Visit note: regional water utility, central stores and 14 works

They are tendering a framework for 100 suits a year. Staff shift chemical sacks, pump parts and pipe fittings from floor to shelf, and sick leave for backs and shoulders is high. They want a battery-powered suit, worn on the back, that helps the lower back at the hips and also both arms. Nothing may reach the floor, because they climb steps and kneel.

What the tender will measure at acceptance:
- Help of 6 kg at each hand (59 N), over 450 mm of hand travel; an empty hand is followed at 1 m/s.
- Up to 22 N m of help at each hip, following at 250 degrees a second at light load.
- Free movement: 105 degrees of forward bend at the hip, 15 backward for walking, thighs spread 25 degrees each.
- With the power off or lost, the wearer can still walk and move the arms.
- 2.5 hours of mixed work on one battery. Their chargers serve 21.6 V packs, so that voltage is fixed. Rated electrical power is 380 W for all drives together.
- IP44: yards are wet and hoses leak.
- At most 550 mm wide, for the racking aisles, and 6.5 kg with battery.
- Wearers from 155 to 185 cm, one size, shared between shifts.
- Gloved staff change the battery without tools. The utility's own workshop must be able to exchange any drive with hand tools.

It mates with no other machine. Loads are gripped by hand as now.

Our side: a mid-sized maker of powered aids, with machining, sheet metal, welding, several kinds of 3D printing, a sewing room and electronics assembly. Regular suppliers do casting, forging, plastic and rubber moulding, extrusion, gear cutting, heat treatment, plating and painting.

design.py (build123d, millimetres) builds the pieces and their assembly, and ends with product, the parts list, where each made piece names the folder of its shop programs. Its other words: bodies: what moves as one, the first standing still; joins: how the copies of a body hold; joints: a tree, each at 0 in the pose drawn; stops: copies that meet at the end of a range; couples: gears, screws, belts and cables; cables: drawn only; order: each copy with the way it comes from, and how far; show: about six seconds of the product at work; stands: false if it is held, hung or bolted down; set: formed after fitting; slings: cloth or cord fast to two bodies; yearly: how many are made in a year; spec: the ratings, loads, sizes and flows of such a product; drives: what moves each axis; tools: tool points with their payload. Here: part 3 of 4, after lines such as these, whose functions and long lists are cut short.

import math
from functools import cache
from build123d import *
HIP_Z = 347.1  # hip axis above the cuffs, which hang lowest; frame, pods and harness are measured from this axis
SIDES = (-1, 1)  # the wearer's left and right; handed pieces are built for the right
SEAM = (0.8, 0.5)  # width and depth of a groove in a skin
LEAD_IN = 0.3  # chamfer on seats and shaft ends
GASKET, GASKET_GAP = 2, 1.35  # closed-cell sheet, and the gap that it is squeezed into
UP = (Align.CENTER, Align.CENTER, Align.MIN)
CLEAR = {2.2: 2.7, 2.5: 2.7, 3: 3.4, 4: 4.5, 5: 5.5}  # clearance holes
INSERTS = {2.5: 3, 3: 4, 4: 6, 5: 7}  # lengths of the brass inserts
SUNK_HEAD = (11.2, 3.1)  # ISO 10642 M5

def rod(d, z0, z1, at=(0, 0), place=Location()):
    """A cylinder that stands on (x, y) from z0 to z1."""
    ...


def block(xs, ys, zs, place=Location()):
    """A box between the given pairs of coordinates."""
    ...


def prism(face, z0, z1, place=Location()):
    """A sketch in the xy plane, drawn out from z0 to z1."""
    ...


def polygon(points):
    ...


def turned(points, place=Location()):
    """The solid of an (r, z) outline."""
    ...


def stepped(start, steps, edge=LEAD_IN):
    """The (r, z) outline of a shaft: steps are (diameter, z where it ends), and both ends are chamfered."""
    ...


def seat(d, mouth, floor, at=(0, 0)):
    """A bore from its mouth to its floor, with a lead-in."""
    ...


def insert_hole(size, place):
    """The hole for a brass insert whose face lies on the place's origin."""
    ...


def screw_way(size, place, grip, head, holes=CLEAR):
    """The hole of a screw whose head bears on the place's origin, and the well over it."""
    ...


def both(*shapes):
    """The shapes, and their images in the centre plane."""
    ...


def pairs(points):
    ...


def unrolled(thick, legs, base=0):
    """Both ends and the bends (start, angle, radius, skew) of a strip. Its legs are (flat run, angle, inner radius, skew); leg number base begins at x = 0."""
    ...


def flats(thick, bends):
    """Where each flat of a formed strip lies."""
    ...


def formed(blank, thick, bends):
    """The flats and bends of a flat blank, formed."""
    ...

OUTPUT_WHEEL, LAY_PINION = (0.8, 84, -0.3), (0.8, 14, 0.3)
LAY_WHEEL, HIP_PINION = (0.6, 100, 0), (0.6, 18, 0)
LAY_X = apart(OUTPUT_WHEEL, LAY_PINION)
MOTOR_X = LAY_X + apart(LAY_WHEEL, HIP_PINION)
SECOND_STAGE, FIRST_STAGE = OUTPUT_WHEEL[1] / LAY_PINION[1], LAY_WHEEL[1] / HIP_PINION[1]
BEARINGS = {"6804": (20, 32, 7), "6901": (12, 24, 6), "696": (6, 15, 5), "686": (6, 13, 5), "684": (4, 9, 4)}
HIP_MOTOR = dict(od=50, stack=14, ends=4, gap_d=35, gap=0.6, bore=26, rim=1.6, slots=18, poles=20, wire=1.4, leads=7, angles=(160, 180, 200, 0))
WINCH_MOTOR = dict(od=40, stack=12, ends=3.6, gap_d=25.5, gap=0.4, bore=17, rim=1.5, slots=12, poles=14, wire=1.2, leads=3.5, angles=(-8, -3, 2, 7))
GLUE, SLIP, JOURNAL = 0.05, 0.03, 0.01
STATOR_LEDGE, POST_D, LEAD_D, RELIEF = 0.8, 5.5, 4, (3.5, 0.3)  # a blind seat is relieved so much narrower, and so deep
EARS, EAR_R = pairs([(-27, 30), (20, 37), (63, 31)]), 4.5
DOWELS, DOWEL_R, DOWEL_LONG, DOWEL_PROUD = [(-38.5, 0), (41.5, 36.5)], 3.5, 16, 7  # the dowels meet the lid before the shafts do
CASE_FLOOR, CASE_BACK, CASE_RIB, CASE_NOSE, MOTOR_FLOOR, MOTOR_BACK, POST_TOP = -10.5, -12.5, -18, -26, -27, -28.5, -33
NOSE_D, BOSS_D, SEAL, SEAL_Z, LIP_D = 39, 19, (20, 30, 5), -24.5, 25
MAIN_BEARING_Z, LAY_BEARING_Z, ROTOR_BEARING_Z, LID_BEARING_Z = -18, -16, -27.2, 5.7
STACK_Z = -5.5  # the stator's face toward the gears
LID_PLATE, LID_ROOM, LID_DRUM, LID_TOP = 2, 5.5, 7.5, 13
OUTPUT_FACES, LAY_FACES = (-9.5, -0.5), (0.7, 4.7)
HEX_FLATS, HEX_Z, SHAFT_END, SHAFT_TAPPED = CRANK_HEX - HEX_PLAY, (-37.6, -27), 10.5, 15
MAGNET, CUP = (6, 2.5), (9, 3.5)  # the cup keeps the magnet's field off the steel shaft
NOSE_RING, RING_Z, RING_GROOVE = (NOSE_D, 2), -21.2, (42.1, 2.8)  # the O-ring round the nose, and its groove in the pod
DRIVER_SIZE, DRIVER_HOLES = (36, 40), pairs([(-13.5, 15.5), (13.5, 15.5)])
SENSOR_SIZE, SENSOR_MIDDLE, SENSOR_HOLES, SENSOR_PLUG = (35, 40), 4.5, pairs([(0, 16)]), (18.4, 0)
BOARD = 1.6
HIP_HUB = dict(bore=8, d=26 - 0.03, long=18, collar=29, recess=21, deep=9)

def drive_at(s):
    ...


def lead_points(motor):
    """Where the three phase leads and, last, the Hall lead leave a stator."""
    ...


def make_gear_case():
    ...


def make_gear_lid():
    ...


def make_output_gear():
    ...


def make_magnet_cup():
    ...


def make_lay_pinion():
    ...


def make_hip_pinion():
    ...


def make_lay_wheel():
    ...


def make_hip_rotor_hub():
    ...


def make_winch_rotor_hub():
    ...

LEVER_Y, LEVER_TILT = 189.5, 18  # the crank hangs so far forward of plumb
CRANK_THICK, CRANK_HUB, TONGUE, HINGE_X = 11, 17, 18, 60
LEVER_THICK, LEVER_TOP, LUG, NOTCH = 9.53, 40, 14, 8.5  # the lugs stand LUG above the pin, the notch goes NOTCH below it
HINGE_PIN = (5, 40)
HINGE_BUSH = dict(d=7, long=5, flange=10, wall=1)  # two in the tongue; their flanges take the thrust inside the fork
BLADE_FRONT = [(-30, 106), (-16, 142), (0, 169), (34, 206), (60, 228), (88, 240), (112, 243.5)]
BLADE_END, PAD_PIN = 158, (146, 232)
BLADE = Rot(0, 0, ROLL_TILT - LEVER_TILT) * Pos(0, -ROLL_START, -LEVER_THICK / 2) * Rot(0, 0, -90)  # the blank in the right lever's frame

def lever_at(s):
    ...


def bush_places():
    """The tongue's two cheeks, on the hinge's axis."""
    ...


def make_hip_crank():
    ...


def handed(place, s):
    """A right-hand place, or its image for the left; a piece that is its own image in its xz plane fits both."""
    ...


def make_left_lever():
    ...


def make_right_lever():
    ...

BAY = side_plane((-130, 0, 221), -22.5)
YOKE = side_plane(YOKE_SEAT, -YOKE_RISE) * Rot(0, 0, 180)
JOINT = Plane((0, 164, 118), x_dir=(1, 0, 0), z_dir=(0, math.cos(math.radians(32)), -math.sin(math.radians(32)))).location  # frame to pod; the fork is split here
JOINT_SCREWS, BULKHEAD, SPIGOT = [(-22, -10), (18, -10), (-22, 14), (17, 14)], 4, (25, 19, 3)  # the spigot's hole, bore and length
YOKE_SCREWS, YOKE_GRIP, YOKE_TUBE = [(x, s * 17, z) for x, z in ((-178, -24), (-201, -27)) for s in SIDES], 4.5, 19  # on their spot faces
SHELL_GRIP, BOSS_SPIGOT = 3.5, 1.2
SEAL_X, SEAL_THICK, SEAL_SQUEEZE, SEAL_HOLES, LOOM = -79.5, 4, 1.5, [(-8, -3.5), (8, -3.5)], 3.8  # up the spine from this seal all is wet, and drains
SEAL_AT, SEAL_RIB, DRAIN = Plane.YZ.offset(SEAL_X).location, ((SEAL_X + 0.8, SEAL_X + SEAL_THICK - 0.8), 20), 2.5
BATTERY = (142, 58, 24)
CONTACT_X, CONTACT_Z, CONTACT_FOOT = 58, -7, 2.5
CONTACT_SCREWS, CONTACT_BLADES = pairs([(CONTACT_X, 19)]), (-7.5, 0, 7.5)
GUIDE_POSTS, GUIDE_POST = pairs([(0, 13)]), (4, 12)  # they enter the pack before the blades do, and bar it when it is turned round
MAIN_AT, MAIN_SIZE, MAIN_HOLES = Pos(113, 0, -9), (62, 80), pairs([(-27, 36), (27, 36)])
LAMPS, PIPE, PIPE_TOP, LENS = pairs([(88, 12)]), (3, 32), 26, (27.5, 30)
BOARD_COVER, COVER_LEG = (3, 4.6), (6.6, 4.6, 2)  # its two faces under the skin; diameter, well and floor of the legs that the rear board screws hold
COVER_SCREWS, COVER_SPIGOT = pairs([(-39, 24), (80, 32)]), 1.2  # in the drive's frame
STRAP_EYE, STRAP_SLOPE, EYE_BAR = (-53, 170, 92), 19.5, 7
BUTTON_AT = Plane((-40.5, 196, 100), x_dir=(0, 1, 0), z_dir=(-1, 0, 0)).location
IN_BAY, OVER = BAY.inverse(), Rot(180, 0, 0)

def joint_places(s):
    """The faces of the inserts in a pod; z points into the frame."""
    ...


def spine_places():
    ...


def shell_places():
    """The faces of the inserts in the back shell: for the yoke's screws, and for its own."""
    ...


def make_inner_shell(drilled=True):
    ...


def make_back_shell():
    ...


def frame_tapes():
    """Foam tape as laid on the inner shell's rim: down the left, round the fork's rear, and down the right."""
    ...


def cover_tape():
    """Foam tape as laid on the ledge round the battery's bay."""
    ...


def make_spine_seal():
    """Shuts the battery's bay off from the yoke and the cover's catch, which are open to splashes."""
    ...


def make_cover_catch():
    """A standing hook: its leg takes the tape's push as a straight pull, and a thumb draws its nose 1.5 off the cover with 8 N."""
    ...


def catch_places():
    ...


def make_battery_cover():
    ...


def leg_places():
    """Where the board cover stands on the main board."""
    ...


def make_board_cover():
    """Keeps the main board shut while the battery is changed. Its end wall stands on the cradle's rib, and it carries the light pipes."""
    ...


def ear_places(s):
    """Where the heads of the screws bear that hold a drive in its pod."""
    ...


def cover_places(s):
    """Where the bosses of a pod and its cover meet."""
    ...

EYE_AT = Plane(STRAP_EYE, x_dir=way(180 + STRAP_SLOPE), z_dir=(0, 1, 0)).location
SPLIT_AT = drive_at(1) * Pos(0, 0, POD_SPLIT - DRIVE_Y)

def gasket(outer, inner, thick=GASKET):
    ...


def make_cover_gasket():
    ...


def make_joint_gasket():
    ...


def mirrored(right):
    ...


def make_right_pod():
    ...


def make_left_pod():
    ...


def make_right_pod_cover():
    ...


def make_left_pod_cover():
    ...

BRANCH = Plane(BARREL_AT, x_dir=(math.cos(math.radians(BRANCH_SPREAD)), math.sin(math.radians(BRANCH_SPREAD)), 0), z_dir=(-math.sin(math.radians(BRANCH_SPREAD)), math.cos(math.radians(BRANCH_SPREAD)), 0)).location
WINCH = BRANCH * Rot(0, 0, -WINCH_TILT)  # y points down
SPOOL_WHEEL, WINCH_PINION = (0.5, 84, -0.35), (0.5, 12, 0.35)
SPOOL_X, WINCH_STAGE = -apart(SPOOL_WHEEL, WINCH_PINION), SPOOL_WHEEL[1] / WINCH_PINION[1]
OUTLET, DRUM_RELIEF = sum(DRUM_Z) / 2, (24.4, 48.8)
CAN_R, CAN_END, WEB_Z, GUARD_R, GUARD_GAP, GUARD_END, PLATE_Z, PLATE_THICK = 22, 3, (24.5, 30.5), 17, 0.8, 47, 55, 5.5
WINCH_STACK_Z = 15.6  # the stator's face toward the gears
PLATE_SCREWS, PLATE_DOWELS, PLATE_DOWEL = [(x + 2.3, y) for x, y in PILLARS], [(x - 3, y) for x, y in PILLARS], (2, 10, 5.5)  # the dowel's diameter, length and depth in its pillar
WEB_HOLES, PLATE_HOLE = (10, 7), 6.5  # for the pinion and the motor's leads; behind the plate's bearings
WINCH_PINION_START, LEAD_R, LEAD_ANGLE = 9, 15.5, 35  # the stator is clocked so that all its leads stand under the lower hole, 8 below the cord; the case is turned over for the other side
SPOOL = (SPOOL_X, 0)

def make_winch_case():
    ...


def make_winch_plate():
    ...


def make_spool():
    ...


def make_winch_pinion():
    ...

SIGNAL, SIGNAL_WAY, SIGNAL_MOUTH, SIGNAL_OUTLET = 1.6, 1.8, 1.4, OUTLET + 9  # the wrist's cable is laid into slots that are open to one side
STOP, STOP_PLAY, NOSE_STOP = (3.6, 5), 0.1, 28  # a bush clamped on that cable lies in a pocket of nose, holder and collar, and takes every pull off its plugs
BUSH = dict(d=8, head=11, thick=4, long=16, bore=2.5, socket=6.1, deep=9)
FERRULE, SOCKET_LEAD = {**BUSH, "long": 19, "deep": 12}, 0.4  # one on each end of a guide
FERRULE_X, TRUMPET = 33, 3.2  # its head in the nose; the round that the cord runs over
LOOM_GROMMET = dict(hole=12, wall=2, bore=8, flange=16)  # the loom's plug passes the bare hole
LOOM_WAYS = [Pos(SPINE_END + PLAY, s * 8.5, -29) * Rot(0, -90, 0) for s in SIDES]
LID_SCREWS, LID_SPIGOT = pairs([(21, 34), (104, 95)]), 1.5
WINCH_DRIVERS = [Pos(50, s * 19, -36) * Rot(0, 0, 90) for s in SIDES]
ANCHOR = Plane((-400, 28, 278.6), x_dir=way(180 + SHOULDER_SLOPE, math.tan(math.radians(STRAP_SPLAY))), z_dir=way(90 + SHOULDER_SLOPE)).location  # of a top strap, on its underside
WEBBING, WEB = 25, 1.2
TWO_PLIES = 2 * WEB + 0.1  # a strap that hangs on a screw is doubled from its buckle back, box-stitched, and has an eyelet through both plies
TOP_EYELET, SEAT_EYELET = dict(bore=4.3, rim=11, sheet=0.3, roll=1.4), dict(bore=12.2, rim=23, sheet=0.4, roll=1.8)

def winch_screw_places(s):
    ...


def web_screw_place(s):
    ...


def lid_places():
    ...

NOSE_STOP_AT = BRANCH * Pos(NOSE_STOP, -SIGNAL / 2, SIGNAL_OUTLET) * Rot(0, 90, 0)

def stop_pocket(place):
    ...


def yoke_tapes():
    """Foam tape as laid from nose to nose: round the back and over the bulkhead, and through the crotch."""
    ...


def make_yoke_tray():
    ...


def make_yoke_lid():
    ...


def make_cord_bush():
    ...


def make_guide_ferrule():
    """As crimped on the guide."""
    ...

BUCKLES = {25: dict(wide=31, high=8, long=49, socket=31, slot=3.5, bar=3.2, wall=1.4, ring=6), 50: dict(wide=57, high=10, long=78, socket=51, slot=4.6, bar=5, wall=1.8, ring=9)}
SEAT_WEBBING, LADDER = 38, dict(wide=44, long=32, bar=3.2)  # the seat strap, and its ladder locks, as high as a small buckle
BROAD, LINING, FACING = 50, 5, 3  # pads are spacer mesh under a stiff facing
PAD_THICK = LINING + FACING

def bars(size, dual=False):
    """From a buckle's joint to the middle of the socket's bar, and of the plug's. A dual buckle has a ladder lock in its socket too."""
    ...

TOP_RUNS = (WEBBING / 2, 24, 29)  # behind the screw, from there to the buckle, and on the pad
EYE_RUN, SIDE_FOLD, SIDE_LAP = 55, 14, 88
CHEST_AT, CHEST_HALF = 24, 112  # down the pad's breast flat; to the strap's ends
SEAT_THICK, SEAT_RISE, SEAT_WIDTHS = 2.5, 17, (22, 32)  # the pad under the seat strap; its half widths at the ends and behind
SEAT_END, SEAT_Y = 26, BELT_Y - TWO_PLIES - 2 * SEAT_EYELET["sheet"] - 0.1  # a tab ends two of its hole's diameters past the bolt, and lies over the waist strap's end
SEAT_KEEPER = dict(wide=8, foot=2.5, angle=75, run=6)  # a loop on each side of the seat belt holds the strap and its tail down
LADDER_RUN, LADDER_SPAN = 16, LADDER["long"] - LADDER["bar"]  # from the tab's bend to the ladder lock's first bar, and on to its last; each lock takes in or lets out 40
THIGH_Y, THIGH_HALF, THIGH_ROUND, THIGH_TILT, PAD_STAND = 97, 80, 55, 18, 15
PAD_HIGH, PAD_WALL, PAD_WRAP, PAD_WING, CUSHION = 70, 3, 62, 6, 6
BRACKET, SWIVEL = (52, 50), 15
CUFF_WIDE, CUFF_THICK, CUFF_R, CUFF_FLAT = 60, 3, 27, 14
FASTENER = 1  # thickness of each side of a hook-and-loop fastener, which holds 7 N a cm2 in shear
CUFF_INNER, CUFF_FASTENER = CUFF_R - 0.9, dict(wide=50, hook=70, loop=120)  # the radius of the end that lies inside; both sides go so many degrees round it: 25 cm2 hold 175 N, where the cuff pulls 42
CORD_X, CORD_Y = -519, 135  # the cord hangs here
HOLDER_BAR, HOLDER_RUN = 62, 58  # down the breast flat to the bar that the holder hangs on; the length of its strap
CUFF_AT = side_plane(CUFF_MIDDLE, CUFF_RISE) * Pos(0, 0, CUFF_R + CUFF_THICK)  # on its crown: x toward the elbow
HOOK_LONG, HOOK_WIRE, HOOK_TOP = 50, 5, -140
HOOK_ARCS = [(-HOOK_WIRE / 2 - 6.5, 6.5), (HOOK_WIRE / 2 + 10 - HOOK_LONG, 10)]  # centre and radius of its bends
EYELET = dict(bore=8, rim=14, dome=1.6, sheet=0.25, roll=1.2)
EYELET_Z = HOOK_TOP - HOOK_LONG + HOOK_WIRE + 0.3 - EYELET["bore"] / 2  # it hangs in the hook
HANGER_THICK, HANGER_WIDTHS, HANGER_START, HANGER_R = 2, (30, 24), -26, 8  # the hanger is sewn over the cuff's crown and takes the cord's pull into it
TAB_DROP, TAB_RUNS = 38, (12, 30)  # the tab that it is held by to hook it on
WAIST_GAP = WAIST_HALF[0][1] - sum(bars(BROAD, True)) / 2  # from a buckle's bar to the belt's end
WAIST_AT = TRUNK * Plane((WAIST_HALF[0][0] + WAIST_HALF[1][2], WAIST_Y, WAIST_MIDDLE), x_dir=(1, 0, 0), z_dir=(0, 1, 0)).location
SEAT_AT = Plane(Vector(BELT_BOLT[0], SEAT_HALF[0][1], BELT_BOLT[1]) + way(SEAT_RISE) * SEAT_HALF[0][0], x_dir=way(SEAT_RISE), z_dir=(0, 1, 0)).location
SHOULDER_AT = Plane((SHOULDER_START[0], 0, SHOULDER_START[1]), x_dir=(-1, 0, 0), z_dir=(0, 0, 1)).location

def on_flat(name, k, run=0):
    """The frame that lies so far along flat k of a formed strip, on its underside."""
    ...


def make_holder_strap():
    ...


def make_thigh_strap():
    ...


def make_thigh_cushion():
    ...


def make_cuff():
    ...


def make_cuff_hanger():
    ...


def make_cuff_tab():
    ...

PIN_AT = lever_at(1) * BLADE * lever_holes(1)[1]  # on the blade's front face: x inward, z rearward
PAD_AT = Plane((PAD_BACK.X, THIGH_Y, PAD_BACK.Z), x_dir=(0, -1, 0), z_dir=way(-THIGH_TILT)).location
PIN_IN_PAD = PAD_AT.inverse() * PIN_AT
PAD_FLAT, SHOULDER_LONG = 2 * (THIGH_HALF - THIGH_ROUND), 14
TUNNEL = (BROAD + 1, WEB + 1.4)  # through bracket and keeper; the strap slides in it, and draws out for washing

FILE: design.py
@cache
def right_pad():
    long, high = BRACKET
    start, end, bends = unrolled(PAD_WALL, [(PAD_WING, -PAD_WRAP, THIGH_ROUND - PAD_WALL), (PAD_FLAT, -PAD_WRAP, THIGH_ROUND - PAD_WALL), (PAD_WING,)], 1)
    mouth, half, tilt = BLADE_END - PAD_PIN[0] + 3 - long, BLADE_FRONT[-1][1] - PAD_PIN[1], math.radians(SWIVEL)
    cheek, slot = lambda x: half / math.cos(tilt) - x * math.tan(tilt), ((-TUNNEL[0] / 2, TUNNEL[0] / 2), (0, TUNNEL[1]))
    with BuildPart() as pad:
        plate = polygon([(start, -PAD_HIGH / 2), (end, -PAD_HIGH / 2), (end, PAD_HIGH / 2), (start, PAD_HIGH / 2)])
        add(Pos(-PAD_FLAT / 2, 0, -PAD_WALL) * formed(plate.fillet_2d(5, plate.vertices()), PAD_WALL, bends))
        wing = Pos(-PAD_FLAT / 2, 0, -PAD_WALL) * flats(PAD_WALL, bends)[0] * Pos(start, 0, PAD_WALL)
        add(block((0, PAD_WING), (-BROAD / 2 - 4, BROAD / 2 + 4), (-1, TUNNEL[1] + 2.6), wing).cut(block((-1, PAD_WING + 1), *slot, wing)))  # the strap's keeper
        with BuildSketch(Plane.XY.offset(-0.5)):  # the bracket grows from a foot over the strap
            RectangleRounded(PAD_FLAT - 4, BROAD + 9, 3)
        with BuildSketch(Plane(PIN_IN_PAD * Pos(mouth + long / 2, 0, -1))):
            RectangleRounded(long, high, 3)
        loft()
        with BuildSketch(Plane(PIN_IN_PAD * Pos(mouth + long / 2, 0, -1))):
            RectangleRounded(long, high, 3)
        extrude(amount=SHOULDER_LONG - 1)
        add(block((mouth, mouth + long), (-10, 10), (LEVER_THICK + 1, SHOULDER_LONG - 0.6), PIN_IN_PAD))
        add(prism(polygon([(mouth - 1, -cheek(mouth - 1)), (-3, -cheek(-3)), (15, -14), (15, 14), (-3, cheek(-3)), (mouth - 1, cheek(mouth - 1))]), -0.2, LEVER_THICK + 0.3, PIN_IN_PAD), mode=Mode.SUBTRACT)
        add([block((-40, 40), *slot), rod(6.2, 0, 20, place=PIN_IN_PAD), insert_hole(5, PIN_IN_PAD * Pos(0, 0, -0.2)), rod(5.4, -11, 0, place=PIN_IN_PAD)], mode=Mode.SUBTRACT)
    return pad.part


def make_right_pad():
    return right_pad()


def make_left_pad():
    return mirrored(right_pad())


# ---------------------------------------------------------------- holder, sleeve and cuff
HOLDER_Z, HOLDER_SIZE, HOLDER_CAP, HOLDER_BAND = (0, 52), (28, 35), 43, 8
HOLDER_BUSHES = (-2, 44.5)  # the faces of the trumpet that the cord swings on, and of the guide's ferrule
KEEPER_PIN, CABLE_STOPS = (2, 20), (20, -115)  # two spring pins lock the ferrule's head in; where the signal cable's stops stand in holder and collar
KEEPER_PINS = [Pos(-KEEPER_PIN[1] / 2, s * (FERRULE["d"] + KEEPER_PIN[0]) / 2, HOLDER_BUSHES[1] + FERRULE["thick"] + KEEPER_PIN[0] / 2) * Rot(0, 90, 0) for s in SIDES]
SLEEVE_Z, SLEEVE_D, SLEEVE_FOLDS = (8, -108), (26, 20), 9
CORD_RANGE = [-60, 440]
COLLAR_Z, COLLAR_D, COLLAR_EYE, COLLAR_STEM = (-100, -127), 22, -149, 10  # wound in, the stem stops on the trumpet with the coil round it, and there the winch finds its zero
COLLAR_SEAM = -112
SIGNAL_GAP = 7.2  # from the cord to the signal cable in holder and collar
BREAST = SHOULDER_AT * on_flat("shoulder pad lining", 3) * Pos(0, 0, PAD_THICK)  # on the pad: x down the chest
PATCH = (38, 24, FASTENER)  # hook and loop holds the controller on the hanger
CASE_SIZE, CASE_R, CASE_X, CASE_HIGH, CASE_LID, CASE_THICK, LID_SEAT = (47, 28), 5, -1, 13.7, 2.2, 1.5, 0.2
CASE_AT = CUFF_AT * Pos(CASE_X, 0, HANGER_THICK + 2 * PATCH[2])
CASE_GASKET, FILM, FILM_HOLE = (1, 0.7), ((42, 24), 0.25), 11  # the foam and its gap; the film that shuts the holes of lamps and screws, and its hole round the key
GLAND = dict(d=6, flats=8, long=9, thread=4, nut=2)  # glands grip and seal both leads; each nut lies between two ribs
WRIST_SIZE, WRIST_HOLES, WRIST_Z = (38, 22), [(-15, 0), (15, 0)], 4.2
SWITCH_HIGH, KEY_AIR = 5, 0.3  # the switch takes 1.6 N; the rubber key's plunger stands so far over it, and gives 1 mm with 1 N

KEY = dict(hole=8, wall=CASE_LID - FILM[1], bore=6.4, flange=10.6, plunger=3.5, web=0.35, reach=CASE_HIGH + CASE_LID - FILM[1] - WRIST_Z - BOARD - SWITCH_HIGH - KEY_AIR)
WRIST_BUTTON, WRIST_LAMPS, WRIST_PLUG = (-5, 0), [(3, y) for y in (-5, 0, 5)], (8.5, 7.5)
WRIST_WAYS = [Pos(s * CASE_SIZE[0] / 2, s * 4.5, 7.2) * Rot(0, 90 * s, 0) for s in SIDES]  # for the finger's lead, and for the signal cable
CLIP = (6, 5.2, 6)  # the guide's diameter; from there to the signal cable; the clip's length


def signal_slot(x):
    """The way of the signal cable at x, and the narrower mouth that it is pressed through from -x."""
    with BuildSketch() as slot:
        with Locations((x, 0)):
            Circle(SIGNAL_WAY / 2)
            Rectangle(20, SIGNAL_MOUTH, align=(Align.MAX, Align.CENTER))
    return slot.sketch


def stop_seat(z):
    """The pocket for a stop of the signal cable, open to -x."""
    half = (STOP[0] + STOP_PLAY) / 2
    return [stop_pocket(Pos(-SIGNAL_GAP, 0, z)), block((-20, -SIGNAL_GAP), (-half, half), (z - STOP_PLAY, z + STOP[1] + STOP_PLAY))]


def make_holder():
    """Its origin lies on the cord. It hangs on its strap and leans on the shoulder pad."""
    (low, top), (deep, wide), (trumpet, upper), strap = HOLDER_Z, HOLDER_SIZE, HOLDER_BUSHES, WEBBING / 2 + 0.5
    pad, loop_r = Pos(-CORD_X, 0) * BREAST, BUCKLES[BROAD]["high"] / 2
    bar = pad * Pos(HOLDER_BAR, 0, loop_r) * Rot(90, 0, 0)
    with BuildSketch() as plan:
        RectangleRounded(deep, wide, 9)
    with BuildSketch(Plane.XZ) as marks:  # a groove and a dimple in each side
        with BuildLine():
            FilletPolyline((-3.5, HOLDER_CAP), (-3.5, 12), (3.5, 12), (3.5, HOLDER_CAP), radius=3.4)
        trace(line_width=SEAM[0])
        with Locations((0, 5)):
            Circle(1.5)
    with BuildPart() as holder:
        extrude(plan.sketch, top - low)
        chamfer(holder.edges().group_by(Axis.Z)[-1], 4)
        rim = plan.face().cut(offset(plan.face(), -SEAM[1], mode=Mode.PRIVATE))
        add([seam for z in (HOLDER_BAND, HOLDER_CAP) for seam in prism(rim, z, z + SEAM[0])], mode=Mode.SUBTRACT)
        add(both(*prism(Plane.XZ.location.inverse() * marks.sketch, wide / 2 - SEAM[1], wide, Plane.XZ.location)), mode=Mode.SUBTRACT)
        add([block((8, 40), (-8, 8), (low + 9, low + 21)), *both(block((HOLDER_BAR - 7, HOLDER_BAR + 7), (strap, wide / 2), (0, 17), pad))])  # the heel, and the cheeks of the bar
        add([block((0, 150), (-30, 30), (-30, 0), pad), block((0, HOLDER_BAR + loop_r + 2), (-strap, strap), (0, 2 * loop_r + 1.5), pad)], mode=Mode.SUBTRACT)
        add(rod(EYE_BAR, -strap - 1, strap + 1, place=bar))
        add(rod(SLEEVE_D[1] + 0.2, low, SLEEVE_Z[0]).cut(rod(BUSH["head"], trumpet + BUSH["thick"], top)), mode=Mode.SUBTRACT)
        add([rod(5, low, top), rod(BUSH["d"] + 0.1, low, trumpet + BUSH["long"] + 0.5), seat(FERRULE["head"] + 0.2, top, upper), *prism(signal_slot(-SIGNAL_GAP), low, top)], mode=Mode.SUBTRACT)
        add([*stop_seat(CABLE_STOPS[0]), *(rod(KEEPER_PIN[0], -5, KEEPER_PIN[1] + 5, place=p) for p in KEEPER_PINS)], mode=Mode.SUBTRACT)
    return holder.part


def make_collar():
    top, low = COLLAR_Z
    stop = HOLDER_BUSHES[0] + CORD_RANGE[0]
    with BuildPart() as collar:
        add([rod(COLLAR_D, low, SLEEVE_Z[1]), rod(SLEEVE_D[1] - 2.2, SLEEVE_Z[1], top), rod(COLLAR_STEM, top, stop)])
        fillet(collar.edges().group_by(Axis.Z)[0], 4)
        add(rod(COLLAR_D + 1, COLLAR_SEAM, COLLAR_SEAM + SEAM[0]).cut(rod(COLLAR_D - 2 * SEAM[1], low, top)), mode=Mode.SUBTRACT)
        with BuildSketch(Plane.YZ):  # the eye for the hook
            with Locations((0, (low + COLLAR_EYE) / 2)):
                RectangleRounded(12, low - COLLAR_EYE + 4, 4)
            with Locations((0, COLLAR_EYE + 9.6)):
                SlotOverall(12, 6, rotation=90, mode=Mode.SUBTRACT)
        extrude(amount=1.6, both=True)
        add([rod(2, low + 8, stop), turned([(1, stop - 10), (3.5, stop), (1, stop)]), rod(5, -15, 15, place=Pos(0, 0, low + 8.5) * Rot(90, 0, 0))], mode=Mode.SUBTRACT)  # the cord, and its knot
        add([*prism(signal_slot(-SIGNAL_GAP), low - 1, top), *stop_seat(CABLE_STOPS[1])], mode=Mode.SUBTRACT)
    return collar.part


def case_plan(inward=0):
    with BuildSketch() as plan:
        RectangleRounded(*(v - 2 * inward for v in CASE_SIZE), CASE_R - inward)
    return plan.face()


def make_controller_case():
    """It carries none of the cord's pull, and comes off the cuff for washing."""
    half, reach = GLAND["flats"] / 2 + 0.15, GLAND["flats"] / 2
    with BuildPart() as case:
        extrude(case_plan(), CASE_HIGH - CASE_GASKET[1])
        extrude(Pos(0, 0, CASE_THICK) * case_plan(CASE_THICK), CASE_HIGH, mode=Mode.SUBTRACT)
        add([rod(6.4, 1, WRIST_Z, p) for p in WRIST_HOLES])
        add([block((-reach, reach), (s * half, s * (half + 1.4)), (-CASE_THICK - GLAND["nut"], -0.5), p) for p in WRIST_WAYS for s in SIDES])
        add([*(rod(3.5, WRIST_Z - INSERTS[2.5] - 0.2, WRIST_Z, p) for p in WRIST_HOLES), *(rod(GLAND["d"] + 0.2, -CASE_THICK - 0.1, 1, place=p) for p in WRIST_WAYS)], mode=Mode.SUBTRACT)
    return case.part


def make_controller_gasket():
    return gasket(case_plan(), case_plan(CASE_THICK), CASE_GASKET[0])


def film_plan(more=0):
    with BuildSketch() as plan:
        RectangleRounded(*(v + 2 * more for v in FILM[0]), 3 + more)
    return plan.face()


def make_key_film():
    with BuildPart() as film:
        extrude(film_plan(), FILM[1])
        add(rod(FILM_HOLE, 0, FILM[1], WRIST_BUTTON), mode=Mode.SUBTRACT)
    return film.part


def make_controller_lid():
    with BuildPart() as lid:
        extrude(case_plan(), CASE_LID)
        fillet(lid.edges().group_by(Axis.Z)[-1], 1.2)
        add([*prism(case_plan(CASE_THICK + 0.2).cut(case_plan(CASE_THICK + 1.2)), -1.5, 0), *(rod(6.4, WRIST_Z + BOARD - CASE_HIGH, 0, p) for p in WRIST_HOLES)])
        extrude(Pos(0, 0, CASE_LID - FILM[1]) * film_plan(0.2), 1, mode=Mode.SUBTRACT)
        add([*(h for p in WRIST_HOLES for h in screw_way(2.5, Pos(*p, LID_SEAT), CASE_HIGH, 5)), rod(KEY["hole"], -1, 3, WRIST_BUTTON), *(rod(2, -1, 3, p) for p in WRIST_LAMPS)], mode=Mode.SUBTRACT)
    return lid.part


def make_guide_clip():
    guide, gap, long = CLIP
    with BuildPart() as clip:
        with BuildSketch():
            Circle(guide / 2 + 1.3)
            with Locations((-gap, 0)):
                Circle(SIGNAL_WAY / 2 + 1.3)
            Circle(guide / 2 + 0.1, mode=Mode.SUBTRACT)
            add(signal_slot(-gap), mode=Mode.SUBTRACT)
        extrude(amount=long / 2, both=True)
    return clip.part


# ---------------------------------------------------------------- circuit boards
def bare_board(size, holes, middle=0):
    with BuildPart() as board:
        with BuildSketch():
            with Locations((middle, 0)):
                RectangleRounded(*size, 2)
            with Locations(*holes):
                Circle(CLEAR[2.5] / 2, mode=Mode.SUBTRACT)
        extrude(amount=BOARD)
    return board.part


def make_main_board():
    return bare_board(MAIN_SIZE, MAIN_HOLES)


def make_driver_board():
    return bare_board(DRIVER_SIZE, DRIVER_HOLES)


def make_angle_board():
    return bare_board(SENSOR_SIZE, SENSOR_HOLES, SENSOR_MIDDLE)


def make_wrist_board():
    return bare_board(WRIST_SIZE, WRIST_HOLES)


# ---------------------------------------------------------------- bought parts
CAP_HEADS = {3: (5.5, 3, 2.5), 5: (8.5, 5, 4)}  # ISO 4762: diameter, height, key
SHOULDER_HEADS = {4: (9, 4, 2.5), 5: (10, 4.5, 3)}  # ISO 7379, by the thread
BUTTON_HEADS = {2.2: (4.2, 1.8, 1.5), 2.5: (4.7, 1.4, 1.5), 3: (5.7, 1.65, 2), 4: (7.6, 2.2, 2.5), 5: (9.5, 2.75, 3), 6: (10.5, 3.3, 4)}  # ISO 7380; 2.2 is a pan head


def screw(d, long, cap=False, shoulder=None):
    """The shank points down from z = 0; a shoulder (diameter, length) lifts the head."""
    head, high, key = (SHOULDER_HEADS if shoulder else CAP_HEADS if cap else BUTTON_HEADS)[d]
    z = shoulder[1] if shoulder else 0
    with BuildPart() as part:
        add(turned(stepped(-long, [(d, 0), *([shoulder] if shoulder else []), (head, z + high)], 0.12 * d)))
        if not cap and not shoulder:
            add(turned([(head / 2, 0.15 * high), (0.45 * head, 0.45 * high), (0.22 * head + 0.3, high), (head, high)]), mode=Mode.SUBTRACT)
        with BuildSketch(Plane.XY.offset(z + high)):
            RegularPolygon(key / 2, 6, major_radius=False)
        extrude(amount=-0.55 * high, mode=Mode.SUBTRACT)
    return part.part


def ring(bore, d, z0, z1):
    with BuildPart() as part:
        add(rod(d, z0, z1))
        add(rod(bore, z0, z1), mode=Mode.SUBTRACT)
    return part.part


def dowel(d, long):
    return turned(stepped(0, [(d, long)], 0.1 * d))


def lead_bush(d, long):
    """Its flange stands on z = 0."""
    r = (d - GLUE) / 2
    return turned([(r - 0.7, -long), (r - 0.2, -long), (r, 0.2 - long), (r, 0), (r + 0.8, 0), (r + 0.8, 0.8), (r - 0.7, 0.8)])


def o_ring(bore, cord):
    return Solid.make_torus((bore + cord) / 2, cord / 2)


def sunk_screw(d, long):
    """The top of its head lies on z = 0."""
    head, high = SUNK_HEAD
    with BuildPart() as part:
        add(turned([(0, -long), (d / 2 - 0.5, -long), (d / 2, 0.5 - long), (d / 2, -high), (head / 2, 0), (0, 0)]))
        with BuildSketch():
            RegularPolygon(1.5, 6, major_radius=False)
        extrude(amount=-2, mode=Mode.SUBTRACT)
    return part.part


def hinge_bush(d, long, flange, wall):
    """Its flange stands on z = 0."""
    r = d / 2
    return turned([(r - wall + JOURNAL, -long), (r - LEAD_IN, -long), (r, LEAD_IN - long), (r, 0), (flange / 2, 0), (flange / 2, wall), (r - wall + JOURNAL, wall)])


def grommet(lead, hole, wall, bore, flange):
    """It sits in a wall under z = 0; its skin is pierced by the lead, and grips it."""
    (r, b, f), top, low = (v / 2 for v in (hole, bore, flange)), wall, -2 * wall
    return turned([(b, low), (f, low), (f, -wall), (r, -wall), (r, 0), (f, 0), (f, top), (lead / 2, top), (lead / 2, top - 0.8), (b, top - 0.8)])


def eyelet(grip, bore, rim, dome, sheet, roll):
    """Eyelet and washer as set; the cloth lies under z = 0."""
    r, back = bore / 2, -grip - sheet
    with BuildPart() as part:
        with BuildSketch(Plane.XZ):
            with Locations(((bore + rim) / 4, 0)):
                Ellipse((rim - bore) / 4, dome)
                Ellipse((rim - bore) / 4 - sheet, dome - sheet, mode=Mode.SUBTRACT)
                Rectangle(rim, rim, align=(Align.CENTER, Align.MAX), mode=Mode.SUBTRACT)
            Polygon((r, 0), (r, back - sheet), (r + roll, back - sheet), (r + roll, back), (r + sheet, back), (r + sheet, 0), align=None)
        revolve(axis=Axis.Z)
    return part.part, ring(bore + 2 * sheet + 0.1, rim, back, -grip)


def flat_eyelet(bore, rim, sheet, roll):
    """Eyelet and washer as set in two plies of webbing, which lie under z = 0."""
    r, back = bore / 2, -TWO_PLIES - sheet
    return turned([(r, back - sheet), (r + roll, back - sheet), (r + roll, back), (r + sheet, back), (r + sheet, 0), (rim / 2, 0), (rim / 2, sheet), (r, sheet)]), ring(bore + 2 * sheet + 0.1, rim, back, -TWO_PLIES)


def rubber_key(hole, wall, bore, flange, plunger, web, reach):
    """It snaps into a wall under z = 0, and its plunger reaches on through it."""
    r, b, f, p = hole / 2, bore / 2, flange / 2, plunger / 2
    return turned([(0, -reach), (p, -reach), (p, 1.8 - web), (b, 0.8 - web), (b, -wall - 1), (f - 0.8, -wall - 1), (f - 0.3, -wall), (r, -wall), (r, 0), (f, 0), (f - 0.4, 0.8), (b + 0.2, 0.8), (p + 0.2, 1.8), (p + 1, 2.2), (p + 0.6, 2.7), (0, 2.9)])


def gland(lead, d, flats, long, thread, nut):
    """Its hexagon stands on z = 0; without a lead it is a blind plug."""
    with BuildPart() as part:
        with BuildSketch():
            RegularPolygon(flats / 2, 6, major_radius=False)
        extrude(amount=2)
        add(rod(d, -thread, 0))
        if lead:
            add(turned([(0, 2), (flats / 2, 2), (flats / 2, long - 2.5), (d / 2 - 0.8, long), (0, long)]))
            add([rod(d - 2.4, -thread, long / 2), rod(lead, 0, long)], mode=Mode.SUBTRACT)
    return part.part


def cuff_fastener(side, radius):
    """One side of the cuff's hook and loop, as sewn on."""
    start, end, bends = unrolled(FASTENER, [(CUFF_FLAT, -CUFF_FASTENER[side], radius), (1,)])
    half = CUFF_FASTENER["wide"] / 2
    return formed(polygon([(start, -half), (end, -half), (end, half), (start, half)]), FASTENER, bends)


def races(name):
    bore, d, wide = BEARINGS[name]
    return ring(bore, bore + 0.32 * (d - bore), 0, wide), ring(bore + 0.36 * (d - bore), d, 0, wide)


def nut(d, flats_, z0, z1):
    with BuildPart() as part:
        with BuildSketch(Plane.XY.offset(z0)):
            RegularPolygon(flats_ / 2, 6, major_radius=False)
            Circle(d / 2, mode=Mode.SUBTRACT)
        extrude(amount=z1 - z0)
    return part.part


def shaft_seal():
    r, out, w = SEAL[0] / 2, SEAL[1] / 2, SEAL[2]
    return turned([(out - 0.5, 0), (out, 0.7), (out, w - 0.7), (out - 0.5, w), (out - 1.5, w), (out - 1.5, 1.5), (r + 2.2, 1.5), (r + 2.4, w - 0.4), (r + 1.5, w - 0.4), (r, w - 1.5), (r + 1.5, 1.5), (r + 1.5, 0)])


def frameless_motor(od, stack, ends, gap_d, gap, bore, rim, slots, poles, wire, leads, angles):
    """Stack, windings, leads with the Hall board, and rotor. The stack stands on z = 0; the leads leave at +z."""
    outer, inner, top = od / 2 - rim, gap_d / 2 + 1.3, stack + ends
    with BuildPart() as iron:
        add(ring(gap_d, od, 0, stack))
        with PolarLocations(gap_d / 2, slots):
            Box(2.4, 1.2, stack, align=UP, mode=Mode.SUBTRACT)
    with BuildPart() as copper:
        add([ring(2 * inner, 2 * outer, -ends, 0), ring(2 * inner, 2 * outer, stack, top)])
        rims = copper.edges().filter_by(GeomType.CIRCLE).group_by(Axis.Z)
        chamfer(rims[0] + rims[-1], 0.3 * ends)
        with Locations((0, 0, -ends), (0, 0, top)), PolarLocations((outer + inner) / 2, slots, 180 / slots):
            Box(outer - inner + 2, 0.8, 1.5 * ends, mode=Mode.SUBTRACT)
    with BuildPart() as wires:
        add(ring(gap_d + 0.8, outer + inner + 4, top, top + 1.2).cut(block((-od, 0), (-od, od), (0, od))))
        add([rod(wire, top, top + leads, p) for p in lead_points(dict(od=od, rim=rim, gap_d=gap_d, angles=angles))])
    with BuildPart() as rotor:
        add(ring(bore, gap_d - 2 * gap, -2, stack + 2))
        with Locations((0, 0, -2)), PolarLocations(gap_d / 2 - gap, poles):
            Box(3.5, 0.5, stack + 4, align=UP, mode=Mode.SUBTRACT)
    return iron.part, copper.part, wires.part, rotor.part


def ladder_lock():
    """Its back lies on z = 0, and its first bar on x = 0."""
    (wide, long, bar), high = LADDER.values(), BUCKLES[WEBBING]["high"]
    with BuildPart() as lock:
        with BuildSketch(Plane.XZ):
            with Locations((LADDER_SPAN / 2, high / 2)):
                RectangleRounded(long, high - 1, 3)
        extrude(amount=wide / 2, both=True)
        add(block((-bar, long), (-SEAT_WEBBING / 2 - 0.5, SEAT_WEBBING / 2 + 0.5), (0, high)), mode=Mode.SUBTRACT)
        add([rod(bar, -wide / 2 + 1, wide / 2 - 1, place=Pos(LADDER_SPAN * k / 2, 0, high / 2 + (k == 1)) * Rot(90, 0, 0)) for k in range(3)])
    return lock.part


def buckle(strap, dual=False):
    """Socket and plug of a side-release buckle: its back on z = 0, its joint on x = 0, the plug at +x."""
    wide, high, long, length, slot, bar, wall, mouth = BUCKLES[strap].values()
    deep, base, arm, thick = length - 1.6 * bar - slot, long - length, 0.42 * wide - 0.2, 0.09 * wide
    length += dual * (bar + slot)
    with BuildPart() as socket:
        with BuildSketch(Plane.XZ):
            Polygon((0, 0), (0, high), (-0.7 * deep, high), (-length, 0.66 * high), (-length, 0.34 * high), (-0.7 * deep, 0), align=None)
        extrude(amount=wide / 2, both=True)
        with BuildSketch():  # bays where fingers reach the prongs
            with Locations(*pairs([(-mouth - 0.45 * (deep - mouth), 0.62 * wide)])):
                Ellipse(0.42 * (deep - mouth), 0.27 * wide)
        extrude(amount=high, mode=Mode.SUBTRACT)
        add([block((-deep, 0), (-0.42 * wide, 0.42 * wide), (wall, high - wall)), block((-mouth - 0.86 * (deep - mouth), -mouth), (-wide, wide), (wall, high - wall)),
             *(block((x, x + slot), (-strap / 2 - 0.5, strap / 2 + 0.5), (0, high)) for x in (bar - length, 2 * bar + slot - length)[:1 + dual])], mode=Mode.SUBTRACT)
    with BuildPart() as plug:
        with BuildSketch(Plane.XZ):
            Polygon((0.1, 0), (0.2 * base, 0), (base, 0.34 * high), (base, 0.66 * high), (0.2 * base, high), (0.1, high), align=None)
        extrude(amount=wide / 2, both=True)
        prong = [(1, arm - thick), (1, arm), (-mouth - 0.2, arm), (-mouth - 0.2, wide / 2), (-(mouth + deep) / 2, 0.45 * wide), (1 - deep, 0.24 * wide), (1 - deep, 0.17 * wide), (-(mouth + deep) / 2, arm - thick)]
        add([*both(*prism(polygon(prong), wall + 0.2, high - wall - 0.2)), block((-0.8 * deep, 1), (-0.06 * wide, 0.06 * wide), (wall + 0.2, high - wall - 0.2))])
        add([block((x - slot, x), (-strap / 2 - 0.5, strap / 2 + 0.5), (0, high)) for x in (base - bar, base - 2 * bar - slot)], mode=Mode.SUBTRACT)
    return socket.part, plug.part


def battery_pack():
    """The contact leaves in its slots follow the blades, so that the cradle alone takes its weight. A webbing loop on top pulls it out."""
    (long, wide, high), (post, tall) = BATTERY, GUIDE_POST
    with BuildPart() as pack:
        Box(long, wide, high, align=UP)
        fillet(pack.edges().filter_by(Axis.X), 6)
        add(block((0, 34), (-10, 10), (high, high + 2.6)).cut(block((2, 32), (-11, 11), (high, high + 2))))
        add([block((CONTACT_X - 4.6, CONTACT_X + 4.6), (y - 0.9, y + 0.9), (0, 8)) for y in CONTACT_BLADES], mode=Mode.SUBTRACT)
        add([seat(post + 0.8, 0, tall + 1, (CONTACT_X + x, y)) for x, y in GUIDE_POSTS], mode=Mode.SUBTRACT)
    return pack.part


def contact_block():
    r, tall = GUIDE_POST[0] / 2, GUIDE_POST[1]
    with BuildPart() as part:
        add([block((-5, 5), (-24, 24), (CONTACT_Z, CONTACT_Z + CONTACT_FOOT)), block((-5, 5), (-15.5, 15.5), (CONTACT_Z, 0)), *(block((-4, 4), (y - 0.4, y + 0.4), (0, 7.5)) for y in CONTACT_BLADES)])
        add([turned([(0, 0), (r, 0), (r, tall - 3.5), (0.5, tall), (0, tall)], Pos(*p)) for p in GUIDE_POSTS])
        add([rod(CLEAR[3], CONTACT_Z, 0, (0, y)) for _, y in CONTACT_SCREWS], mode=Mode.SUBTRACT)
    return part.part


def push_button():
    with BuildPart() as part:
        add(turned([(0, -18), (5.2, -18), (5.2, -12), (6, -12), (6, 0), (7, 0), (7, 1), (6.5, 1.5), (4.5, 1.5), (4.4, 1.8), (0, 1.8)]))
        add([block((x - 0.25, x + 0.25), (-1.4, 1.4), (-23, -18)) for x in (-2.5, 2.5)])
    return part.part


def button_nut():
    return nut(12, 14, -6.5, -3.5)


def sleeve():
    """Gathered cloth round the cord and the signal cable's coil; its top lies on z = 0."""
    (wide, narrow), long = SLEEVE_D, SLEEVE_Z[0] - SLEEVE_Z[1]
    step = (long - 20) / SLEEVE_FOLDS / 2
    outer = [(narrow / 2, 0), *((wide / 2 if k % 2 else narrow / 2, -10 - k * step) for k in range(2 * SLEEVE_FOLDS + 1)), (narrow / 2, -long)]
    return turned([*outer, *((r - 1, z) for r, z in outer[::-1])])


def snap_hook():
    """Hook and gate; it hangs from z = 0, the wide end down."""
    r, ((a, top), (b, low)) = HOOK_WIRE / 2, HOOK_ARCS
    spine = Wire([Edge.make_three_point_arc((-top, 0, a), (0, 0, -r), (top, 0, a)), Edge.make_spline([(top, 0, a), (low, 0, b)], [(0, 0, -1)] * 2), Edge.make_three_point_arc((low, 0, b), (0, 0, b - low), (-low, 0, b))])
    gate = Wire([Edge.make_spline([(-top, 0, a), (-low, 0, b)], [(0, 0, -1)] * 2)])
    return [Solid.sweep(Face(Wire.make_circle(r, Plane((-top, 0, a)))), path) for path in (spine, gate)]


# ---------------------------------------------------------------- places in the suit
HIP = Pos(0, 0, HIP_Z)
GUIDE = [(-482, 110, 342), (-501, 123, 324), (-509, 132, 290), (-514, CORD_Y, 208), (-518, CORD_Y, 120)]  # over the shoulder
CLIPS = [Plane(GUIDE[k], x_dir=Vector(along).cross(Vector(side)).cross(Vector(along)), z_dir=along).location
         for k, along, side in ((0, (-0.72, 0.53, -0.44), (0, 0, -1)), (2, (-0.11, 0.1, -1), (1, 0, 0)), (3, (-0.05, 0.02, -1), (1, 0, 0)))]  # x points away from the signal cable
LADDER_AT = SEAT_AT * on_flat("seat tab", 1, LADDER_RUN)
KEEPER_AT = LADDER_AT * Pos(0, 0, -SEAT_THICK) * on_flat("seat belt", 1, SEAT_KEEPER["run"]) * Rot(0, 0, 90) * Pos(-on_flat("seat keeper", 2, SEAT_WEBBING / 2).position.X, 0, SEAT_THICK)
FINGER_AT = CUFF_AT * Pos(-12, -52, -22) * Rot(0, 90, 0)


def each(place):
    """Both sides' copies of a right-hand place."""
    return [HIP * handed(place, s) for s in SIDES]


def in_drives(*places):
    return [HIP * drive_at(s) * p for s in SIDES for p in places]


def shafts(x, ratio, phase=0):
    """A shaft of each hip drive, turned as far as the crank's tilt turns it."""
    return [HIP * drive_at(s) * Pos(x, 0) * Rot(0, 0, phase + ratio * s * LEVER_TILT) for s in SIDES]


def winch_at(s):
    return HIP * YOKE * handed(WINCH, -s)


def in_winches(*places):
    return [winch_at(s) * p for s in SIDES for p in places]


def at_leads(place):
    """A place in each winch, turned to its lower lead hole."""
    return [winch_at(s) * Rot(0, 0, -s * LEAD_ANGLE) * place for s in SIDES]


def gaskets(place):
    """A flat gasket, stuck on the floor of its groove over the right-hand place; the left one is turned over."""
    right = Plane(place * Pos(0, 0, GASKET_GAP - GASKET / 2))
    left = Plane(handed(right.location, -1))
    return [HIP * p * Pos(0, 0, -GASKET / 2) for p in (Plane(left.origin, x_dir=left.x_dir, z_dir=-left.z_dir).location, right.location)]


def on_levers(place):
    return [HIP * lever_at(s) * place for s in SIDES]


if __name__ == "__main__":
    inserts = {d: ring(d, d + 1, -long, 0) for d, long in INSERTS.items()}
    bearing = {name: races(name) for name in BEARINGS}
    hip_motor, winch_motor = frameless_motor(**HIP_MOTOR), frameless_motor(**WINCH_MOTOR)
    small_buckle, broad_buckle, waist_buckle, hook, cuff_eyelet = buckle(WEBBING), buckle(BROAD), buckle(BROAD, dual=True), snap_hook(), eyelet(HANGER_THICK, **EYELET)
    m3x8, m3x10, m2_5x6, board_screw = screw(3, 8), screw(3, 10, cap=True), screw(2.5, 6), screw(2.2, 6.5)
    driver, tapes, rim_tapes = make_driver_board(), frame_tapes(), yoke_tapes()
    top_eyelet, seat_eyelet = flat_eyelet(**TOP_EYELET), flat_eyelet(**SEAT_EYELET)
    patch = block((-PATCH[0] / 2, PATCH[0] / 2), (-PATCH[1] / 2, PATCH[1] / 2), (-PATCH[2], 0))

    lay_bearings = in_drives(Pos(LAY_X, 0, LAY_BEARING_Z), Pos(LAY_X, 0, LID_BEARING_Z), Pos(MOTOR_X, 0, ROTOR_BEARING_Z), Pos(MOTOR_X, 0, LID_BEARING_Z))
    winch_bearings = in_winches(Pos(SPOOL_X, 0, WEB_Z[1] - 4), Pos(SPOOL_X, 0, PLATE_Z), Pos(0, 0, PLATE_Z))
    hip_stators, winch_stators = in_drives(Pos(MOTOR_X, 0, STACK_Z) * OVER), at_leads(Pos(0, 0, WINCH_STACK_Z - WINCH_MOTOR["stack"]))
    hip_drivers, winch_drivers = in_drives(Pos(MOTOR_X, 0, POST_TOP) * OVER), [HIP * YOKE * p for p in WINCH_DRIVERS[::-1]]
    pins, reach = each(PIN_AT * Pos(0, 0, -0.2)), bars(WEBBING)
    top_buckles, side_buckles = each(ANCHOR * Pos(TOP_RUNS[1] + reach[0], 0)), each(EYE_AT * Pos(EYE_RUN + reach[0], 0))
    chest = [HIP * BREAST * Pos(CHEST_AT, 0) * Rot(0, 0, -90 * s) * Pos(sum(reach) / 2, 0) for s in SIDES]
    small_buckles = [*top_buckles, *side_buckles, chest[0] * Pos(-reach[1], 0)]
    thigh_straps = each(PAD_AT * Pos(-PAD_FLAT / 2, 0))
    waist_straps = each(WAIST_AT * on_flat("waist belt lining", 0, -WAIST_GAP) * Pos(0, 0, PAD_THICK))
    *broad_buckles, waist_clasp = [p * Pos(-bars(BROAD)[1], 0) for p in (*(t * on_flat("thigh strap", 3) for t in thigh_straps), waist_straps[0])]
    cords, cases, ladders = each(Pos(CORD_X, CORD_Y)), each(CASE_AT), each(LADDER_AT)
    eyelets = [c * Pos(-HANGER_THICK / 2, 0, EYELET_Z) * Rot(0, -90, 0) for c in cords]
    top_eyelets, seat_eyelets = each(ANCHOR * Pos(0, 0, TWO_PLIES)), each(SEAT_AT * Pos(SEAT_END, 0) * OVER)
    cuffs, holder_straps = each(CUFF_AT * Pos(0, -CUFF_FLAT / 2, -CUFF_THICK) * Rot(0, 0, 90)), each(BREAST * Pos(HOLDER_BAR - HOLDER_RUN, -CORD_Y))
    glands = [cases[0] * WRIST_WAYS[1], cases[1] * WRIST_WAYS[1], cases[1] * WRIST_WAYS[0], cases[0] * WRIST_WAYS[0]]
    gland_nut, under_eyelet = nut(GLAND["d"], GLAND["flats"], -CASE_THICK - GLAND["nut"], -CASE_THICK), TWO_PLIES + 3 * TOP_EYELET["sheet"]

    def copies(piece, places):
        return [p * piece for p in places]

    assembly = Compound(children=[
        HIP * BAY * make_inner_shell(),  # Inner shell-1
        HIP * BAY * make_back_shell(),  # Back shell-1
        HIP * BAY * make_battery_cover(),  # Battery cover-1
        HIP * BAY * make_cover_catch(),  # Cover catch-1
        *copies(screw(2.2, 9.5), [HIP * BAY * p for p in catch_places()]),  # Catch screw
        HIP * BAY * SEAL_AT * make_spine_seal(),  # Spine seal-1
        HIP * BAY * tapes[0],  # Left tape-1
        HIP * BAY * tapes[1],  # Rear tape-1
        HIP * BAY * tapes[2],  # Right tape-1
        HIP * BAY * cover_tape(),  # Cover tape-1
        *copies(make_joint_gasket(), gaskets(JOINT)),  # Joint gasket
        *copies(make_cover_gasket(), gaskets(SPLIT_AT)),  # Cover gasket
        *copies(o_ring(*NOSE_RING), in_drives(Pos(0, 0, RING_Z))),  # Nose ring
        HIP * make_left_pod(),  # Left pod-1
        HIP * make_right_pod(),  # Right pod-1
        HIP * make_left_pod_cover(),  # Left pod cover-1
        HIP * make_right_pod_cover(),  # Right pod cover-1
        HIP * YOKE * make_yoke_tray(),  # Yoke tray-1
        HIP * YOKE * make_yoke_lid(),  # Yoke lid-1
        HIP * YOKE * rim_tapes[0],  # Tray tape-1
        HIP * YOKE * rim_tapes[1],  # Crotch tape-1
        *copies(grommet(LOOM, **LOOM_GROMMET), [HIP * YOKE * p for p in LOOM_WAYS]),  # Loom grommet

        *copies(inserts[5], [HIP * p for s in SIDES for p in joint_places(s)]),  # Pod insert
        *copies(screw(5, 12, cap=True), [HIP * p * Pos(0, 0, BULKHEAD) for s in SIDES for p in joint_places(s)]),  # Pod screw
        *copies(inserts[4], [HIP * BAY * p for p in shell_places()[1]]),  # Shell insert
        *copies(screw(4, 10), [HIP * BAY * p * Pos(0, 0, SHELL_GRIP) for p in shell_places()[1]]),  # Shell screw
        *copies(inserts[5], [HIP * BAY * p for p in shell_places()[0]]),  # Spine insert
        *copies(screw(5, 30), [HIP * BAY * p * Pos(0, 0, YOKE_GRIP) for p in spine_places()]),  # Yoke screw
        *copies(inserts[3], [HIP * p * Pos(0, 0, -COVER_SPIGOT) for s in SIDES for p in cover_places(s)]),  # Cover insert
        *copies(m3x10, [HIP * p * Pos(0, 0, 4) for s in SIDES for p in cover_places(s)]),  # Cover screw
        *copies(inserts[3], [HIP * YOKE * p * Pos(0, 0, -LID_SPIGOT) for p in lid_places()]),  # Yoke insert
        *copies(m3x10, [HIP * YOKE * p * Pos(0, 0, 4) for p in lid_places()]),  # Yoke lid screw
        HIP * BAY * battery_pack(),  # Battery-1
        HIP * BAY * Pos(CONTACT_X, 0) * contact_block(),  # Contact block-1
        *copies(inserts[3], [HIP * BAY * Pos(*p, CONTACT_Z) for p in CONTACT_SCREWS]),  # Contact insert
        *copies(screw(3, 6), [HIP * BAY * Pos(*p, CONTACT_Z + CONTACT_FOOT) for p in CONTACT_SCREWS]),  # Contact screw
        HIP * BAY * MAIN_AT * make_main_board(),  # Main board-1
        *copies(board_screw, [at * Pos(*p, BOARD) for at, holes in ((HIP * BAY * MAIN_AT, MAIN_HOLES[:2]), *((d, DRIVER_HOLES) for d in winch_drivers)) for p in holes]),  # Board screw
        HIP * BAY * make_board_cover(),  # Board cover-1
        *copies(screw(2.2, 9.5), [HIP * BAY * p * Pos(0, 0, COVER_LEG[2]) for p in leg_places()]),  # Board cover screw
        *copies(rod(PIPE[0], -PIPE[1], 0), [HIP * BAY * Pos(*p, PIPE_TOP) for p in LAMPS]),  # Light pipe
        *copies(rod(PIPE[0], *LENS), [HIP * BAY * Pos(*p) for p in LAMPS]),  # Lamp lens
        each(BUTTON_AT)[0] * push_button(),  # Push button-1
        each(BUTTON_AT)[0] * button_nut(),  # Button nut-1
        each(BUTTON_AT)[1] * push_button(),  # Power button-1
        each(BUTTON_AT)[1] * button_nut(),  # Power button nut-1
        *copies(make_gear_case(), in_drives(Location())),  # Gear case
        *copies(make_gear_lid(), in_drives(Location())),  # Gear lid
        *copies(dowel(3, DOWEL_LONG), in_drives(*(Pos(*p, DOWEL_PROUD - DOWEL_LONG) for p in DOWELS))),  # Dowel
        *copies(m3x8, in_drives(*(Pos(*p, LID_PLATE) for p in EARS))),  # Gear lid screw
        *copies(m3x10, [HIP * p for s in SIDES for p in ear_places(s)]),  # Drive screw
        *copies(shaft_seal(), in_drives(Pos(0, 0, SEAL_Z))),  # Shaft seal
        *copies(bearing["6804"][0], in_drives(Pos(0, 0, MAIN_BEARING_Z))),  # Main bearing inner
        *copies(bearing["6804"][1], in_drives(Pos(0, 0, MAIN_BEARING_Z))),  # Main bearing outer
        *copies(bearing["6901"][0], in_drives(Pos(0, 0, LID_BEARING_Z))),  # Tail bearing inner
        *copies(bearing["6901"][1], in_drives(Pos(0, 0, LID_BEARING_Z))),  # Tail bearing outer
        *copies(bearing["696"][0], lay_bearings),  # Pinion bearing inner
        *copies(bearing["696"][1], lay_bearings),  # Pinion bearing outer
        *copies(make_output_gear(), shafts(0, 1)),  # Output gear
        *copies(make_lay_pinion(), shafts(LAY_X, -SECOND_STAGE, 180 / LAY_PINION[1])),  # Lay pinion
        *copies(make_lay_wheel(), [p * Pos(0, 0, LAY_FACES[0]) for p in shafts(LAY_X, -SECOND_STAGE)]),  # Lay wheel
        *copies(make_hip_pinion(), shafts(MOTOR_X, SECOND_STAGE * FIRST_STAGE, 180 / HIP_PINION[1])),  # Hip pinion
        *copies(make_hip_rotor_hub(), in_drives(Pos(MOTOR_X, 0, STACK_Z + 2 - HIP_HUB["long"]))),  # Hip rotor hub
        *copies(hip_motor[0], hip_stators),  # Hip stator
        *copies(hip_motor[1], hip_stators),  # Hip windings
        *copies(hip_motor[2], hip_stators),  # Hip leads
        *copies(hip_motor[3], hip_stators),  # Hip rotor
        *copies(lead_bush(LEAD_D, MOTOR_FLOOR - MOTOR_BACK), in_drives(*(Pos(MOTOR_X + x, y, MOTOR_BACK) * OVER for x, y in lead_points(HIP_MOTOR)))),  # Hip lead bush
        *copies(make_magnet_cup(), in_drives(Pos(0, 0, SHAFT_END - CUP[1]))),  # Magnet cup
        *copies(rod(MAGNET[0], 0, MAGNET[1]), in_drives(Pos(0, 0, SHAFT_END - MAGNET[1]))),  # Sensor magnet
        *copies(make_angle_board(), in_drives(Pos(0, 0, LID_TOP + BOARD) * OVER)),  # Angle board
        *copies(m2_5x6, in_drives(*(Pos(*p, LID_TOP + BOARD) for p in SENSOR_HOLES))),  # Sensor screw
        *copies(driver, hip_drivers + winch_drivers),  # Driver board
        *copies(m2_5x6, [at * Pos(*p, BOARD) for at in hip_drivers for p in DRIVER_HOLES]),  # Driver screw
        *copies(make_hip_crank(), on_levers(Location())),  # Hip crank
        *copies(ring(6.4, 22, 0, 2), on_levers(Pos(0, 0, -CRANK_THICK / 2) * OVER)),  # Crank washer
        *copies(screw(6, 12), on_levers(Pos(0, 0, -CRANK_THICK / 2 - 2) * OVER)),  # Crank screw
        each(lever_at(1) * BLADE)[0] * make_left_lever(),  # Left lever-1
        each(lever_at(1) * BLADE)[1] * make_right_lever(),  # Right lever-1
        *copies(screw(4, 8, shoulder=HINGE_PIN), each(lever_at(1) * Pos(HINGE_X, -HINGE_PIN[1] / 2) * Rot(-90, 0, 0))),  # Hinge screw
        *copies(hinge_bush(**HINGE_BUSH), [crank * p for crank in on_levers(Location()) for p in bush_places()]),  # Hinge bush
        *copies(nut(4, 7, 0, 5), each(lever_at(1) * Pos(HINGE_X, -HINGE_PIN[1] / 2) * Rot(90, 0, 0))),  # Hinge nut
        each(PAD_AT)[0] * make_left_pad(),  # Left thigh pad-1
        each(PAD_AT)[1] * make_right_pad(),  # Right thigh pad-1
        *copies(inserts[5], pins),  # Pad insert
        *copies(screw(5, 9.5, shoulder=(6, SHOULDER_LONG)), pins),  # Pad pin
        *copies(make_thigh_cushion(), [p * Pos(0, 0, -PAD_WALL - CUSHION) for p in thigh_straps]),  # Thigh cushion
        *copies(make_thigh_strap(), thigh_straps),  # Thigh strap
        *copies(make_winch_case(), in_winches(Location())),  # Winch case
        *copies(make_winch_plate(), in_winches(Pos(0, 0, PLATE_Z))),  # Winch plate
        *copies(screw(3, 12), in_winches(*(Pos(*p, PLATE_Z + PLATE_THICK) for p in PLATE_SCREWS))),  # Plate screw
        *copies(dowel(*PLATE_DOWEL[:2]), in_winches(*(Pos(*p, PLATE_Z - PLATE_DOWEL[2]) for p in PLATE_DOWELS))),  # Plate dowel
        *copies(m3x10, [HIP * YOKE * p for s in SIDES for p in winch_screw_places(-s)]),  # Winch screw
        *copies(m3x8, [HIP * YOKE * web_screw_place(-s) for s in SIDES]),  # Web screw
        *copies(bearing["686"][0], in_winches(Pos(0, 0, WEB_Z[1] - 5))),  # Rotor bearing inner
        *copies(bearing["686"][1], in_winches(Pos(0, 0, WEB_Z[1] - 5))),  # Rotor bearing outer
        *copies(bearing["684"][0], winch_bearings),  # Spool bearing inner
        *copies(bearing["684"][1], winch_bearings),  # Spool bearing outer
        *copies(make_spool(), in_winches(Pos(*SPOOL))),  # Spool
        *copies(make_winch_pinion(), in_winches(Rot(0, 0, 180 / WINCH_PINION[1]))),  # Winch pinion
        *copies(make_winch_rotor_hub(), in_winches(Pos(0, 0, WINCH_STACK_Z + 2) * OVER)),  # Winch rotor hub
        *copies(winch_motor[0], winch_stators),  # Winch stator
        *copies(winch_motor[1], winch_stators),  # Winch windings
        *copies(winch_motor[2], winch_stators),  # Winch leads
        *copies(winch_motor[3], winch_stators),  # Winch rotor
        *copies(lead_bush(WEB_HOLES[1], WEB_Z[1] - WEB_Z[0]), at_leads(Pos(LEAD_R, 0, WEB_Z[1]))),  # Winch lead bush
        *copies(make_guide_ferrule(), each(YOKE * BRANCH * Pos(FERRULE_X, 0, OUTLET) * Rot(0, 90, 0))[::-1] + [c * Pos(0, 0, HOLDER_BUSHES[1]) for c in cords]),  # Guide ferrule
        *copies(ring(KEEPER_PIN[0] - 0.8, KEEPER_PIN[0], 0, KEEPER_PIN[1]), [c * p for c in cords for p in KEEPER_PINS]),  # Keeper pin
        *copies(make_cord_bush(), [c * Pos(0, 0, HOLDER_BUSHES[0]) for c in cords]),  # Cord bush
        *copies(ring(SIGNAL, STOP[0], 0, STOP[1]), each(YOKE * NOSE_STOP_AT)[::-1] + [c * Pos(-SIGNAL_GAP, 0, z) for z in CABLE_STOPS for c in cords]),  # Cable stop
        *copies(make_guide_clip(), [HIP * handed(p, s) for s in SIDES for p in CLIPS]),  # Guide clip
        *copies(make_holder(), cords),  # Holder
        *copies(make_holder_strap(), holder_straps),  # Holder strap
        *copies(sleeve(), [c * Pos(0, 0, SLEEVE_Z[0]) for c in cords]),  # Sleeve
        *copies(make_collar(), cords),  # Collar
        *copies(hook[0], [c * Pos(0, 0, HOOK_TOP) for c in cords]),  # Snap hook
        *copies(hook[1], [c * Pos(0, 0, HOOK_TOP) for c in cords]),  # Hook gate
        *copies(make_cuff(), cuffs),  # Cuff
        *copies(cuff_fastener("loop", CUFF_INNER + CUFF_THICK), [c * on_flat("cuff", 2) * Pos(0, 0, -2 * FASTENER) for c in cuffs]),  # Cuff loop tape
        *copies(cuff_fastener("hook", CUFF_INNER + CUFF_THICK + FASTENER), [c * on_flat("cuff", 2) * Pos(0, 0, -FASTENER) for c in cuffs]),  # Cuff hook tape
        *copies(make_cuff_hanger(), each(CUFF_AT * Pos(HANGER_START, 0))),  # Cuff hanger
        *copies(make_cuff_tab(), [c * Pos(HANGER_THICK / 2, 0, EYELET_Z - TAB_DROP) * Rot(0, -90, 0) * OVER for c in cords]),  # Cuff tab
        *copies(cuff_eyelet[0], eyelets),  # Eyelet
        *copies(cuff_eyelet[1], eyelets),  # Eyelet washer
        *copies(patch, [c * Pos(0, 0, -PATCH[2]) for c in cases]),  # Loop patch
        *copies(patch, cases),  # Hook patch
        *copies(make_controller_case(), cases),  # Controller case
        *copies(gland(SIGNAL, **GLAND), glands[:3]),  # Wrist gland
        *copies(gland_nut, glands[:3]),  # Gland nut
        glands[3] * gland(0, **GLAND),  # Blind plug-1
        glands[3] * gland_nut,  # Blind plug nut-1
        *copies(rubber_key(**KEY), [c * Pos(*WRIST_BUTTON, CASE_HIGH + KEY["wall"]) for c in cases]),  # Rubber key
        *copies(make_controller_gasket(), [c * Pos(0, 0, CASE_HIGH - CASE_GASKET[0]) for c in cases]),  # Controller gasket
        *copies(make_key_film(), [c * Pos(0, 0, CASE_HIGH + CASE_LID - FILM[1]) for c in cases]),  # Key film
